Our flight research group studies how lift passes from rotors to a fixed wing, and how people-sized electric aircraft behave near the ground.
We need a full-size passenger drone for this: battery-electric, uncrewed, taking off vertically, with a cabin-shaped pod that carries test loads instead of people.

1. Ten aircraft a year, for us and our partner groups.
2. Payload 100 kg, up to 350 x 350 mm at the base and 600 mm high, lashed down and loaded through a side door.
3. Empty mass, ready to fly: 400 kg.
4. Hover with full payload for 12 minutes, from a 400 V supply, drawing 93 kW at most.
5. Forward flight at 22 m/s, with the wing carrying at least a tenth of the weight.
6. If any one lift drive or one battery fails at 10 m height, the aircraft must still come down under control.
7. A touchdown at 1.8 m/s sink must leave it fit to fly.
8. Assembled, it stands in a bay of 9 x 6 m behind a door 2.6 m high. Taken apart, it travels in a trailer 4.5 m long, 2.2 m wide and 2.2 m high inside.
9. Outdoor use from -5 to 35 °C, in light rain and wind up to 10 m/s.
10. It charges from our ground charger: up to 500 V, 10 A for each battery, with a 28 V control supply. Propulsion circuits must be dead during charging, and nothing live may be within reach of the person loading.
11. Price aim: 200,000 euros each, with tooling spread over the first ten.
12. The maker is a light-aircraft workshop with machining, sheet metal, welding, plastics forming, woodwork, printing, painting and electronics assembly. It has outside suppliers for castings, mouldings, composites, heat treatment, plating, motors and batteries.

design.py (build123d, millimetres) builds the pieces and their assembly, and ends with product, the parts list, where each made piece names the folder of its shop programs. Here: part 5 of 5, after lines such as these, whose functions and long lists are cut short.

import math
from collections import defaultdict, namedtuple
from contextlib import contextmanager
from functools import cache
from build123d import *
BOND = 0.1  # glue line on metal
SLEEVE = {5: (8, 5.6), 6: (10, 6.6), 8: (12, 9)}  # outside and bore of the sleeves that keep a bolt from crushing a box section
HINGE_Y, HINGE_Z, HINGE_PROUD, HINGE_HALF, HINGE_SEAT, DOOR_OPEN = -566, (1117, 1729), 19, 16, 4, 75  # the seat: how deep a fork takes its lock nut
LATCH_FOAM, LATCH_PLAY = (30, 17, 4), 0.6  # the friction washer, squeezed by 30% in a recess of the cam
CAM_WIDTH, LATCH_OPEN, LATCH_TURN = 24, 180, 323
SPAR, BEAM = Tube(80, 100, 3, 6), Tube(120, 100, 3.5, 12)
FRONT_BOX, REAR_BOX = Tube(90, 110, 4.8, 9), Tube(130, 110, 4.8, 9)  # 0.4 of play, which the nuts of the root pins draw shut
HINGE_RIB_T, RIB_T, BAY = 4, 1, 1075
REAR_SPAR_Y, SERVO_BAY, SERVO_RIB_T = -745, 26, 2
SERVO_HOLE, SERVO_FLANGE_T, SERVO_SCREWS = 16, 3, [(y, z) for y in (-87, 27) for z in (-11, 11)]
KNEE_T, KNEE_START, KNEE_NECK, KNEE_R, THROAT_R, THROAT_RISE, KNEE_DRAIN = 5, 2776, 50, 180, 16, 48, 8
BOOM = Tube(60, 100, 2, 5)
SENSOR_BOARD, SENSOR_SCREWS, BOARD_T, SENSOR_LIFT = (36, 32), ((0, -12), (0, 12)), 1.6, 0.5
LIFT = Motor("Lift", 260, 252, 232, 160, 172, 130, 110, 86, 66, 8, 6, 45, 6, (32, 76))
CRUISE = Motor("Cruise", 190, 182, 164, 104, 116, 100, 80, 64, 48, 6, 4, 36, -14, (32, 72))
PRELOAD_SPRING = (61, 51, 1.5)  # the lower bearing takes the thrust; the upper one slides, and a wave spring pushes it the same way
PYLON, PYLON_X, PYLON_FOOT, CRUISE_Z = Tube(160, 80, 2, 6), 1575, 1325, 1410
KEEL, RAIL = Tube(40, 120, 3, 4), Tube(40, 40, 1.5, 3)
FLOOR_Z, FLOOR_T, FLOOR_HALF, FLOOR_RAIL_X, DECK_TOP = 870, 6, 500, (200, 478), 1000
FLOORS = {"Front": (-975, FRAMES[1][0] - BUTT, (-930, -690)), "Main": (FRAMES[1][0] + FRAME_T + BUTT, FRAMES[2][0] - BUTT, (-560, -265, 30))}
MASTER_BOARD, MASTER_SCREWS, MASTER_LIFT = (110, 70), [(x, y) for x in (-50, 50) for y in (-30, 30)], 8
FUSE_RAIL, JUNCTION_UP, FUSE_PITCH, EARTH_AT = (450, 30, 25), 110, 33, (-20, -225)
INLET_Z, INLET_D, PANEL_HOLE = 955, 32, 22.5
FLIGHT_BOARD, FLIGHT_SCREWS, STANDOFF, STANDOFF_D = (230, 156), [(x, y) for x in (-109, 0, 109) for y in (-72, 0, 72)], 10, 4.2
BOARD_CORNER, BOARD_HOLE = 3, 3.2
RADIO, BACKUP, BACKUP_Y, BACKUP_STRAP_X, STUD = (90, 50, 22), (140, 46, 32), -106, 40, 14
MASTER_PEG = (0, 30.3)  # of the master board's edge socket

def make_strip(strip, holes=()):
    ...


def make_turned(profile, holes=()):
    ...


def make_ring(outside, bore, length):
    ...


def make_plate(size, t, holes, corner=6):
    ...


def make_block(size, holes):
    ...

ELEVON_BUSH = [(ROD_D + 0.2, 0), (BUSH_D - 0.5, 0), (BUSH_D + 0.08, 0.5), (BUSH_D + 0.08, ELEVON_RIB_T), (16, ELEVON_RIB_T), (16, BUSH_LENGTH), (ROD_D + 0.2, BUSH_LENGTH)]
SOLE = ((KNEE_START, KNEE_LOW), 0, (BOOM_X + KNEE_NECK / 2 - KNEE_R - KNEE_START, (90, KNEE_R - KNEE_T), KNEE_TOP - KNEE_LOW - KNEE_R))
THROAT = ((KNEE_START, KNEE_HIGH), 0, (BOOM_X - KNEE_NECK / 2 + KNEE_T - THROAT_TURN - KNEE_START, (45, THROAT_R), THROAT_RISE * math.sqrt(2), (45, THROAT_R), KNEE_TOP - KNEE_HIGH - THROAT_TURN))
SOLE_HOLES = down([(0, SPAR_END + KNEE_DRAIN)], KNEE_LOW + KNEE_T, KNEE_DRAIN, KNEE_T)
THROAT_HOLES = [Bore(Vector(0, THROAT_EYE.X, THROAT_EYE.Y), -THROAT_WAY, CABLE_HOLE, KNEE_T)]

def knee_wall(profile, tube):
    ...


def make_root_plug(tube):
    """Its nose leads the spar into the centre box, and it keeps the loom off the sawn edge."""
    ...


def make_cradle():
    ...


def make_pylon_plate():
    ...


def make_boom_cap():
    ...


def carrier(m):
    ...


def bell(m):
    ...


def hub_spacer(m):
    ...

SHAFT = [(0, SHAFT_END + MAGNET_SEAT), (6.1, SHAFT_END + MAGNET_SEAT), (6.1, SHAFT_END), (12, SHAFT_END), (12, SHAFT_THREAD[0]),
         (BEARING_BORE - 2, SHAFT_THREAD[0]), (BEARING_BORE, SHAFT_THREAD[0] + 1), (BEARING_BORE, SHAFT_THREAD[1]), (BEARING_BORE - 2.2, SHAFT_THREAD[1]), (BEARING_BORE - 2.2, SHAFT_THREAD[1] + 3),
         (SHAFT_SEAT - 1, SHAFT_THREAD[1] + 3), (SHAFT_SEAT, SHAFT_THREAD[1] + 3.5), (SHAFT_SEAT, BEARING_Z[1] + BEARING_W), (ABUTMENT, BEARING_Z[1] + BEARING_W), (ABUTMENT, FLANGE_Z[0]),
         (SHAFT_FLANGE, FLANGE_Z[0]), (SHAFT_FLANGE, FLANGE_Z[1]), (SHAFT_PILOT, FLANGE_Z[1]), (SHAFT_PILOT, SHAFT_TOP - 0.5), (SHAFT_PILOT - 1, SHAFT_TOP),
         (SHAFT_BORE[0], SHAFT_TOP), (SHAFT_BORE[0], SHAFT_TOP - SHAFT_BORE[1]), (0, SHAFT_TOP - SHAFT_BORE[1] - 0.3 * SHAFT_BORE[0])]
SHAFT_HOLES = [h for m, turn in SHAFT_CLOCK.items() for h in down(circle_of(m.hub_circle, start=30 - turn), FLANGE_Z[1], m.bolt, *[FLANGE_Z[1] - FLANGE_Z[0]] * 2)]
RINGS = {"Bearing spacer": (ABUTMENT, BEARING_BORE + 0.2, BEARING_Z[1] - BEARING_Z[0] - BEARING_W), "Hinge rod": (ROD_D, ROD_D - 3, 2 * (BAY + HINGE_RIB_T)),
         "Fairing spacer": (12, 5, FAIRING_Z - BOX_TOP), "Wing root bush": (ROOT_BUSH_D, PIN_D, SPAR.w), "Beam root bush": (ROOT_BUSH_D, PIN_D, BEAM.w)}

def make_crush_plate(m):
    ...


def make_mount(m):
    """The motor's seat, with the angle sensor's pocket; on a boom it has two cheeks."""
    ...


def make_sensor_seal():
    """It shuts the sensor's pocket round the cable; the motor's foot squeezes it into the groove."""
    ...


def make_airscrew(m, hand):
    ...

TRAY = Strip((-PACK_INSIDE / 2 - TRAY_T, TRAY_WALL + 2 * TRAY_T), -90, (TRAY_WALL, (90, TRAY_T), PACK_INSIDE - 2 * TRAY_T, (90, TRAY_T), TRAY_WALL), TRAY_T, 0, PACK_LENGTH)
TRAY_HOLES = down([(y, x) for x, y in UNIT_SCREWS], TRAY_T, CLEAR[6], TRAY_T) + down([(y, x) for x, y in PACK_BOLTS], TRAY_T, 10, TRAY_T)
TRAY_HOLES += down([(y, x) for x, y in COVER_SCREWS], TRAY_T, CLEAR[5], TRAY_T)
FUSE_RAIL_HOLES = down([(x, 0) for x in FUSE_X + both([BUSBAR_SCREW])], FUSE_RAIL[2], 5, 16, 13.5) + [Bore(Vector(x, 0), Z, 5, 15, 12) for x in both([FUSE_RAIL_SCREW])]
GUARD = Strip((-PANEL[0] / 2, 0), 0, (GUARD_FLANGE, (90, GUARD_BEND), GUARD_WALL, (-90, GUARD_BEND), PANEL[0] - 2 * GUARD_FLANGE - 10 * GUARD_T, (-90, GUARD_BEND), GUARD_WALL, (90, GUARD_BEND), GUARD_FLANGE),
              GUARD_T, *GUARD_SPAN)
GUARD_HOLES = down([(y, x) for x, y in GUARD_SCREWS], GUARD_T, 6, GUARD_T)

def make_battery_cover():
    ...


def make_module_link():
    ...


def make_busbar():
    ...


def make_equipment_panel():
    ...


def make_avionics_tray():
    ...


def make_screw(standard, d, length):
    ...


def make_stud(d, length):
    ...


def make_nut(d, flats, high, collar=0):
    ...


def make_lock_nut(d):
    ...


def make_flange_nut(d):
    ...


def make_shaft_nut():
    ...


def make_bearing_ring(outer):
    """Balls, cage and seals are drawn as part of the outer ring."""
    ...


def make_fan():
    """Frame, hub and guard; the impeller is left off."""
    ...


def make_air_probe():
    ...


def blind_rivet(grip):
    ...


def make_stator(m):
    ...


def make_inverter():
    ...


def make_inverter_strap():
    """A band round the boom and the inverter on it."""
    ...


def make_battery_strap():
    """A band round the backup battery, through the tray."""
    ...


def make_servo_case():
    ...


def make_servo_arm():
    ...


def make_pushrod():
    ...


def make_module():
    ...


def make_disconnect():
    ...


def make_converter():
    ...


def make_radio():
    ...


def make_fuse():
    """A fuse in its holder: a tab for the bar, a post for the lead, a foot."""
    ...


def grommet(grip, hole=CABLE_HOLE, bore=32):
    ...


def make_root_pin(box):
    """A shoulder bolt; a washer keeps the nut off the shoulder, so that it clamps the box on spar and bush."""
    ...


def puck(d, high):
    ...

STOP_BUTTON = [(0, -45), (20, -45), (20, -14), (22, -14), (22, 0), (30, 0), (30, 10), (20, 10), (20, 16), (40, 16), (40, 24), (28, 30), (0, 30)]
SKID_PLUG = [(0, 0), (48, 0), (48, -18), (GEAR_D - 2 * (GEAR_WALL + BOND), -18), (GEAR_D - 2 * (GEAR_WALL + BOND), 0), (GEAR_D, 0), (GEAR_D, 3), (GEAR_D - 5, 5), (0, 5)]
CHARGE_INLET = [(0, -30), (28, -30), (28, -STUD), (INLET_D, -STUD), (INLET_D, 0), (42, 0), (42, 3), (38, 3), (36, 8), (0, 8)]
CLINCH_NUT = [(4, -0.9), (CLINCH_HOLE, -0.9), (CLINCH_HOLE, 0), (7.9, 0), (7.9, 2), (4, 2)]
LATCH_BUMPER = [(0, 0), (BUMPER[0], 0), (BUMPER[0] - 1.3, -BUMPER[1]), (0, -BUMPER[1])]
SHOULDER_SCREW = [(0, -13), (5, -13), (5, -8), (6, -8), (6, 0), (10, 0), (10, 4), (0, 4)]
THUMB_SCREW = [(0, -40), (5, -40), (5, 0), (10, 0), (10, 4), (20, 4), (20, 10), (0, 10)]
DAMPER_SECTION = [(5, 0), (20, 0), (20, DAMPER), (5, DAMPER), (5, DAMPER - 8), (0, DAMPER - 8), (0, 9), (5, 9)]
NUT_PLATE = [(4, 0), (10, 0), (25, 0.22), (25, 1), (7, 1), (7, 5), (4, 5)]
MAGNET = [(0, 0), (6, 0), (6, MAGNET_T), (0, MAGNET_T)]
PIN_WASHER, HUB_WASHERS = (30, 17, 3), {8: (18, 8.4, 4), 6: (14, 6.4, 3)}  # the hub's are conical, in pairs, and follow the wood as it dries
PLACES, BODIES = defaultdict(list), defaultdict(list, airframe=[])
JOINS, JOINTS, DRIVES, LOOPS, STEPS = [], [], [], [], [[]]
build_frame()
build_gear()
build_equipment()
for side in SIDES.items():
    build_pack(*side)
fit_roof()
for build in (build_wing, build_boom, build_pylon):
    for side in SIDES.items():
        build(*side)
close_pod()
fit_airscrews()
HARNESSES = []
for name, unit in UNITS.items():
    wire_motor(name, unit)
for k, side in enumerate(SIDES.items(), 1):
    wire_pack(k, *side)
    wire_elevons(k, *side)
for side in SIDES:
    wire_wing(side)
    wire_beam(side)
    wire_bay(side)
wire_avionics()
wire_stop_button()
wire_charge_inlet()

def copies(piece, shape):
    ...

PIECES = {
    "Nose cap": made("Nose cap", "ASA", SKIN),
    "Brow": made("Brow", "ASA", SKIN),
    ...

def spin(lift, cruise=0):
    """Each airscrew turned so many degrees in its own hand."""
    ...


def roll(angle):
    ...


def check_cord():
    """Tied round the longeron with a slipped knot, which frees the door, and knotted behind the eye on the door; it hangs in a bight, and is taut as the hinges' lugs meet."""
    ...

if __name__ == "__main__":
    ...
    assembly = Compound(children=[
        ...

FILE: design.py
        *copies("Wing knee sole", make_strip(knee_wall(SOLE, SPAR), SOLE_HOLES)),  # Wing knee sole
        *copies("Wing knee throat", make_strip(knee_wall(THROAT, SPAR), THROAT_HOLES)),  # Wing knee throat
        *copies("Wing root bush", make_ring(*RINGS["Wing root bush"])),  # Wing root bush
        *copies("Wing root plug", make_root_plug(SPAR)),  # Wing root plug
        *copies("Beam knee sole", make_strip(knee_wall(SOLE, BEAM), SOLE_HOLES)),  # Beam knee sole
        *copies("Beam knee throat", make_strip(knee_wall(THROAT, BEAM), THROAT_HOLES)),  # Beam knee throat
        *copies("Beam root bush", make_ring(*RINGS["Beam root bush"])),  # Beam root bush
        *copies("Beam root plug", make_root_plug(BEAM)),  # Beam root plug
        *copies("Front cradle", make_cradle()),  # Front cradle
        *copies("Rear cradle", make_cradle()),  # Rear cradle
        *copies("Boom cap", make_boom_cap()),  # Boom cap
        *copies("Sleeve M5x40", make_ring(*SLEEVE[5], RAIL.h)),  # Sleeve M5x40
        *copies("Sleeve M6x40", make_ring(*SLEEVE[6], RAIL.h)),  # Sleeve M6x40
        *copies("Sleeve M8x40", make_ring(*SLEEVE[8], RAIL.h)),  # Sleeve M8x40
        *copies("Sleeve M5x60", make_ring(*SLEEVE[5], BOOM.w)),  # Sleeve M5x60
        *copies("Sleeve M8x60", make_ring(*SLEEVE[8], BOOM.w)),  # Sleeve M8x60
        *copies("Sleeve M5x80", make_ring(*SLEEVE[5], PYLON.h)),  # Sleeve M5x80
        *copies("Sleeve M8x80", make_ring(*SLEEVE[8], PYLON.h)),  # Sleeve M8x80
        *copies("Sleeve M8x100", make_ring(*SLEEVE[8], BEAM.h)),  # Sleeve M8x100
        *copies("Hinge rod", make_ring(*RINGS["Hinge rod"])),  # Hinge rod
        *copies("Fairing spacer", make_ring(*RINGS["Fairing spacer"])),  # Fairing spacer
        *copies("Bearing spacer", make_ring(*RINGS["Bearing spacer"])),  # Bearing spacer
        *copies("Pylon plate", make_pylon_plate()),  # Pylon plate
        *copies("Lift mount", make_mount(LIFT)),  # Lift mount
        *copies("Lift carrier", make_turned(*carrier(LIFT))),  # Lift carrier
        *copies("Lift bell", make_turned(*bell(LIFT))),  # Lift bell
        *copies("Lift hub spacer", make_turned(*hub_spacer(LIFT))),  # Lift hub spacer
        *copies("Lift crush plate", make_crush_plate(LIFT)),  # Lift crush plate
        *copies("Lift rotor CCW", make_airscrew(LIFT, 1)),  # Lift rotor CCW
        *copies("Lift rotor CW", make_airscrew(LIFT, -1)),  # Lift rotor CW
        *copies("Lift stator", make_stator(LIFT)),  # Lift stator
        *copies("Lift magnet ring", make_ring(LIFT.ring, LIFT.stator + 2, LIFT.stack[1] - LIFT.stack[0] + 4)),  # Lift magnet ring
        *copies("Cruise mount", make_mount(CRUISE)),  # Cruise mount
        *copies("Cruise carrier", make_turned(*carrier(CRUISE))),  # Cruise carrier
        *copies("Cruise bell", make_turned(*bell(CRUISE))),  # Cruise bell
        *copies("Cruise hub spacer", make_turned(*hub_spacer(CRUISE))),  # Cruise hub spacer
        *copies("Cruise crush plate", make_crush_plate(CRUISE)),  # Cruise crush plate
        *copies("Cruise propeller CCW", make_airscrew(CRUISE, 1)),  # Cruise propeller CCW
        *copies("Cruise propeller CW", make_airscrew(CRUISE, -1)),  # Cruise propeller CW
        *copies("Cruise stator", make_stator(CRUISE)),  # Cruise stator
        *copies("Cruise magnet ring", make_ring(CRUISE.ring, CRUISE.stator + 2, CRUISE.stack[1] - CRUISE.stack[0] + 4)),  # Cruise magnet ring
        *copies("Motor shaft", make_turned(SHAFT, SHAFT_HOLES)),  # Motor shaft
        *copies("Angle sensor board", make_plate(SENSOR_BOARD, BOARD_T, [(SENSOR_SCREWS, BOARD_HOLE)], BOARD_CORNER)),  # Angle sensor board
        *copies("Battery master board", make_plate(MASTER_BOARD, BOARD_T, [(MASTER_SCREWS, BOARD_HOLE), ([MASTER_PEG], 3)], BOARD_CORNER)),  # Battery master board
        *copies("Flight computer board", make_plate(FLIGHT_BOARD, BOARD_T, [(FLIGHT_SCREWS, BOARD_HOLE)], BOARD_CORNER)),  # Flight computer board
        *copies("Battery tray", make_strip(TRAY, TRAY_HOLES)),  # Battery tray
        *copies("Battery cover", make_battery_cover()),  # Battery cover
        *copies("Module link", make_module_link()),  # Module link
        *copies("Busbar", make_busbar()),  # Busbar
        *copies("Busbar guard", make_strip(GUARD, GUARD_HOLES)),  # Busbar guard
        *copies("Fuse rail", make_block(FUSE_RAIL, FUSE_RAIL_HOLES)),  # Fuse rail
        *copies("Equipment panel", make_equipment_panel()),  # Equipment panel
        *copies("Avionics tray", make_avionics_tray()),  # Avionics tray
        *copies("Skin screw", make_screw("ISO7380", 4, 14)),  # Skin screw
        *copies("Saddle bolt, thread lock", make_screw("ISO4762", 8, 100)),  # Saddle bolt, thread lock
        *copies("Shoe bolt", make_screw("ISO4762", 6, 75)),  # Shoe bolt
        *copies("Bolt M8x80", make_screw("ISO4017", 8, 80)),  # Bolt M8x80
        *copies("Servo screw, thread lock", make_screw("ISO7380", 4, 8)),  # Servo screw, thread lock
        *copies("Tip screw", make_screw("TAPPING", 4.2, 16)),  # Tip screw
        *copies("Fan screw", make_screw("TAPPING", 4.2, 16)),  # Fan screw
        *copies("Cover screw", make_screw("ISO4762", 5, 12)),  # Cover screw
        *copies("Cleat screw, thread lock", make_screw("ISO7380", 4, 6)),  # Cleat screw, thread lock
        *copies("Clinch nut", make_turned(CLINCH_NUT)),  # Clinch nut
        *copies("Busbar stud", make_stud(5, 16)),  # Busbar stud
        *copies("Feed stud", make_stud(8, 20)),  # Feed stud
        *copies("Pin washer", make_ring(*PIN_WASHER)),  # Pin washer
        *copies("Rib rivet", make_turned(blind_rivet(RIB_T + BOND + SPAR.wall))),  # Rib rivet
        *copies("Servo rib rivet", make_turned(blind_rivet(SERVO_RIB_T + BOND + SPAR.wall))),  # Servo rib rivet
        *copies("Hatch screw", make_screw("ISO7380", 4, 8)),  # Hatch screw
        *copies("Rail screw, thread lock", make_screw("ISO7380", 5, 12)),  # Rail screw, thread lock
        *copies("Earth screw", make_screw("ISO4762", 5, 12)),  # Earth screw
        *copies("Stator screw, thread lock", make_screw("ISO4762", 5, 16)),  # Stator screw, thread lock
        *copies("Board screw, thread lock", make_screw("ISO7380", 3, 8)),  # Board screw, thread lock
        *copies("Sensor screw, thread lock", make_screw("ISO7380", 3, 6)),  # Sensor screw, thread lock
        *copies("Motor screw, thread lock", make_screw("ISO4762", 8, 20)),  # Motor screw, thread lock
        *copies("Mount bolt", make_screw("ISO4017", 8, 90)),  # Mount bolt
        *copies("Screw M5x10, thread lock", make_screw("ISO7380", 5, 10)),  # Screw M5x10, thread lock
        *copies("Fuse screw, thread lock", make_screw("ISO4762", 5, 16)),  # Fuse screw, thread lock
        *copies("Bolt M6x55", make_screw("ISO4762", 6, 55)),  # Bolt M6x55
        *copies("Damper screw, thread lock", make_screw("ISO4762", 5, 45)),  # Damper screw, thread lock
        *copies("Track bolt", make_screw("ISO4762", 6, 65)),  # Track bolt
        *copies("Module screw, thread lock", make_screw("ISO7380", 6, 12)),  # Module screw, thread lock
        *copies("Pack bolt", make_screw("ISO4762", 8, 55)),  # Pack bolt
        *copies("Fairing screw, thread lock", make_screw("ISO7380", 4, 25)),  # Fairing screw, thread lock
        *copies("Hinge pin", make_turned(THUMB_SCREW)),  # Hinge pin
        *copies("Latch screw", make_screw("TAPPING", 3.5, 13)),  # Latch screw
        *copies("Lift hub bolt, thread lock", make_screw("ISO4017", 8, 90)),  # Lift hub bolt, thread lock
        *copies("Lift hub washers", make_ring(*HUB_WASHERS[8])),  # Lift hub washers
        *copies("Cruise hub bolt, thread lock", make_screw("ISO4017", 6, 90)),  # Cruise hub bolt, thread lock
        *copies("Cruise hub washers", make_ring(*HUB_WASHERS[6])),  # Cruise hub washers
        *copies("Nut plate", make_turned(NUT_PLATE)),  # Nut plate
        *copies("Wing pin", make_root_pin(FRONT_BOX)),  # Wing pin
        *copies("Beam pin", make_root_pin(REAR_BOX)),  # Beam pin
        *copies("Inverter screw, thread lock", make_screw("DIN6921", 5, 70)),  # Inverter screw, thread lock
        *copies("Pylon inverter screw, thread lock", make_screw("DIN6921", 5, 90)),  # Pylon inverter screw, thread lock
        *copies("Cruise mount bolt, thread lock", make_screw("DIN6921", 8, 90)),  # Cruise mount bolt, thread lock
        *copies("Pylon bolt", make_screw("DIN6921", 8, 120)),  # Pylon bolt
        *copies("Flange lock nut M5", make_flange_nut(5)),  # Flange lock nut M5
        *copies("Flange lock nut M6", make_flange_nut(6)),  # Flange lock nut M6
        *copies("Flange lock nut M8", make_flange_nut(8)),  # Flange lock nut M8
        *copies("Flange lock nut M12", make_flange_nut(12)),  # Flange lock nut M12
        *copies("Lock nut M5", make_lock_nut(5)),  # Lock nut M5
        *copies("Lock nut M6", make_lock_nut(6)),  # Lock nut M6
        *copies("Lock nut M8", make_lock_nut(8)),  # Lock nut M8
        *copies("Shaft nut, thread lock", make_shaft_nut()),  # Shaft nut, thread lock
        *copies("Panel nut M16", make_nut(16, 22, 5)),  # Panel nut M16
        *copies("Panel nut M22", make_nut(22, 28, 5)),  # Panel nut M22
        *copies("Panel nut M32", make_nut(INLET_D, 41, 5)),  # Panel nut M32
        *copies("Bearing inner ring", make_bearing_ring(outer=False)),  # Bearing inner ring
        *copies("Bearing outer ring", make_bearing_ring(outer=True)),  # Bearing outer ring
        *copies("Preload wave washer", make_ring(*PRELOAD_SPRING)),  # Preload wave washer
        *copies("Sensor magnet", make_turned(MAGNET)),  # Sensor magnet
        *copies("Sensor washer", make_ring(7, 3.2, SENSOR_LIFT)),  # Sensor washer
        *copies("Sensor seal", make_sensor_seal()),  # Sensor seal
        *copies("Standoff", make_ring(STANDOFF_D, 3, STANDOFF)),  # Standoff
        *copies("Latch friction washer", make_ring(*LATCH_FOAM)),  # Latch friction washer
        *copies("Latch washer", make_ring(20, 4.3, 1)),  # Latch washer
        *copies("Latch bumper", make_turned(LATCH_BUMPER)),  # Latch bumper
        *copies("Inverter", make_inverter()),  # Inverter
        *copies("Inverter strap", make_inverter_strap()),  # Inverter strap
        *copies("Battery strap", make_battery_strap()),  # Battery strap
        *copies("Servo case", make_servo_case()),  # Servo case
        *copies("Servo arm", make_servo_arm()),  # Servo arm
        *copies("Pushrod", make_pushrod()),  # Pushrod
        *copies("Pushrod pin, thread lock", make_turned(SHOULDER_SCREW)),  # Pushrod pin, thread lock
        *copies("Elevon bush", make_turned(ELEVON_BUSH)),  # Elevon bush
        *copies("Skid plug", make_turned(SKID_PLUG)),  # Skid plug
        *copies("Beam grommet", make_turned(grommet(BEAM.wall))),  # Beam grommet
        *copies("Cradle grommet", make_turned(grommet(KNEE_T))),  # Cradle grommet
        *copies("Servo lead grommet", make_turned(grommet(SPAR.wall, SERVO_HOLE, 11))),  # Servo lead grommet
        *copies("Root grommet", make_turned(grommet(FRONT_BOX.wall))),  # Root grommet
        *copies("Battery module", make_module()),  # Battery module
        *copies("Disconnect unit", make_disconnect()),  # Disconnect unit
        *copies("Inverter fuse", make_fuse()),  # Inverter fuse
        *copies("Converter fuse", make_fuse()),  # Converter fuse
        *copies("Charge inlet", make_turned(CHARGE_INLET)),  # Charge inlet
        *copies("Converter", make_converter()),  # Converter
        *copies("Fan", make_fan()),  # Fan
        *copies("Damper", make_turned(DAMPER_SECTION)),  # Damper
        *copies("Radio", make_radio()),  # Radio
        *copies("Backup battery", make_block(BACKUP, ())),  # Backup battery
        *copies("Satellite receiver", make_turned(puck(80, 16))),  # Satellite receiver
        *copies("Radio antenna", make_turned(puck(56, 18))),  # Radio antenna
        *copies("Radar altimeter", make_turned(puck(76, 22))),  # Radar altimeter
        *copies("Air probe", make_air_probe()),  # Air probe
        *copies("Stop button", make_turned(STOP_BUTTON)),  # Stop button
    ])

    product = {
        "name": "Lift-plus-cruise eVTOL multicopter drone",
        "yearly": 10,
        "pieces": PIECES,
        "bodies": BODIES,
        "joins": JOINS,
        "joints": JOINTS,
        "loops": LOOPS,
        "stops": [{"joint": "door", "at": DOOR_OPEN, "between": ["Lower hinge leaf-1", "Lower hinge fork-1"]},
                  *({"joint": f"{level} latch", "at": 0, "between": [f"Latch cam-{k}", f"{level.title()} latch keeper-1"]} for k, level in enumerate(("lower", "upper"), 1))],
        "bends": [["Door seal-1", "Door-1"], ["Latch bumper-1", "Latch cam-1"], ["Latch bumper-2", "Latch cam-2"]],
        # A lift rotor gives 935 N at 2140 rpm and 74 N m, and 1435 N at 2620 rpm and 115 N m; a propeller 280 N at 25 m/s and 38 N m
        "drives": DRIVES,
        "balances": True,
        "tools": [{"on": "Main floor-1", "at": [0, FLOORS["Main"][2][1], FLOOR_Z + FLOOR_T], "payload_kg": 100}],
        "carries": [{"on": ["Cargo track-1", "Cargo track-2"], "newtons": 1000}],
        "cables": [check_cord()],
        "harnesses": HARNESSES,
        "order": STEPS[0],
        "show": [{"move": {"lower latch": LATCH_OPEN, "upper latch": LATCH_OPEN}, "seconds": 0.3},
                 {"move": {"door": 70}, "seconds": 0.8},
                 {"move": {"door": 0}, "seconds": 0.8},
                 {"move": {"lower latch": 0, "upper latch": 0}, "seconds": 0.3},
                 {"move": spin(720), "seconds": 1.5, "steady": True},
                 {"move": spin(1440, 720) | roll(20), "seconds": 1.2, "steady": True},
                 {"move": spin(2160, 1800) | roll(-20), "seconds": 1.2, "steady": True},
                 {"move": spin(2520, 2880) | roll(0), "seconds": 1, "steady": True}],
        "spec": {"grams": 400000, "volts": 400, "watts": 93000, "run_hours": 0.2, "use": "vehicle, outdoor", "rpm": 2000,
                 "loads": [{"on": "Lift crush plate-3", "newtons": 1435, "way": [0, 0, 1]}, {"on": "Cruise crush plate-1", "newtons": 770, "way": [0, -1, 0]}]},
    }
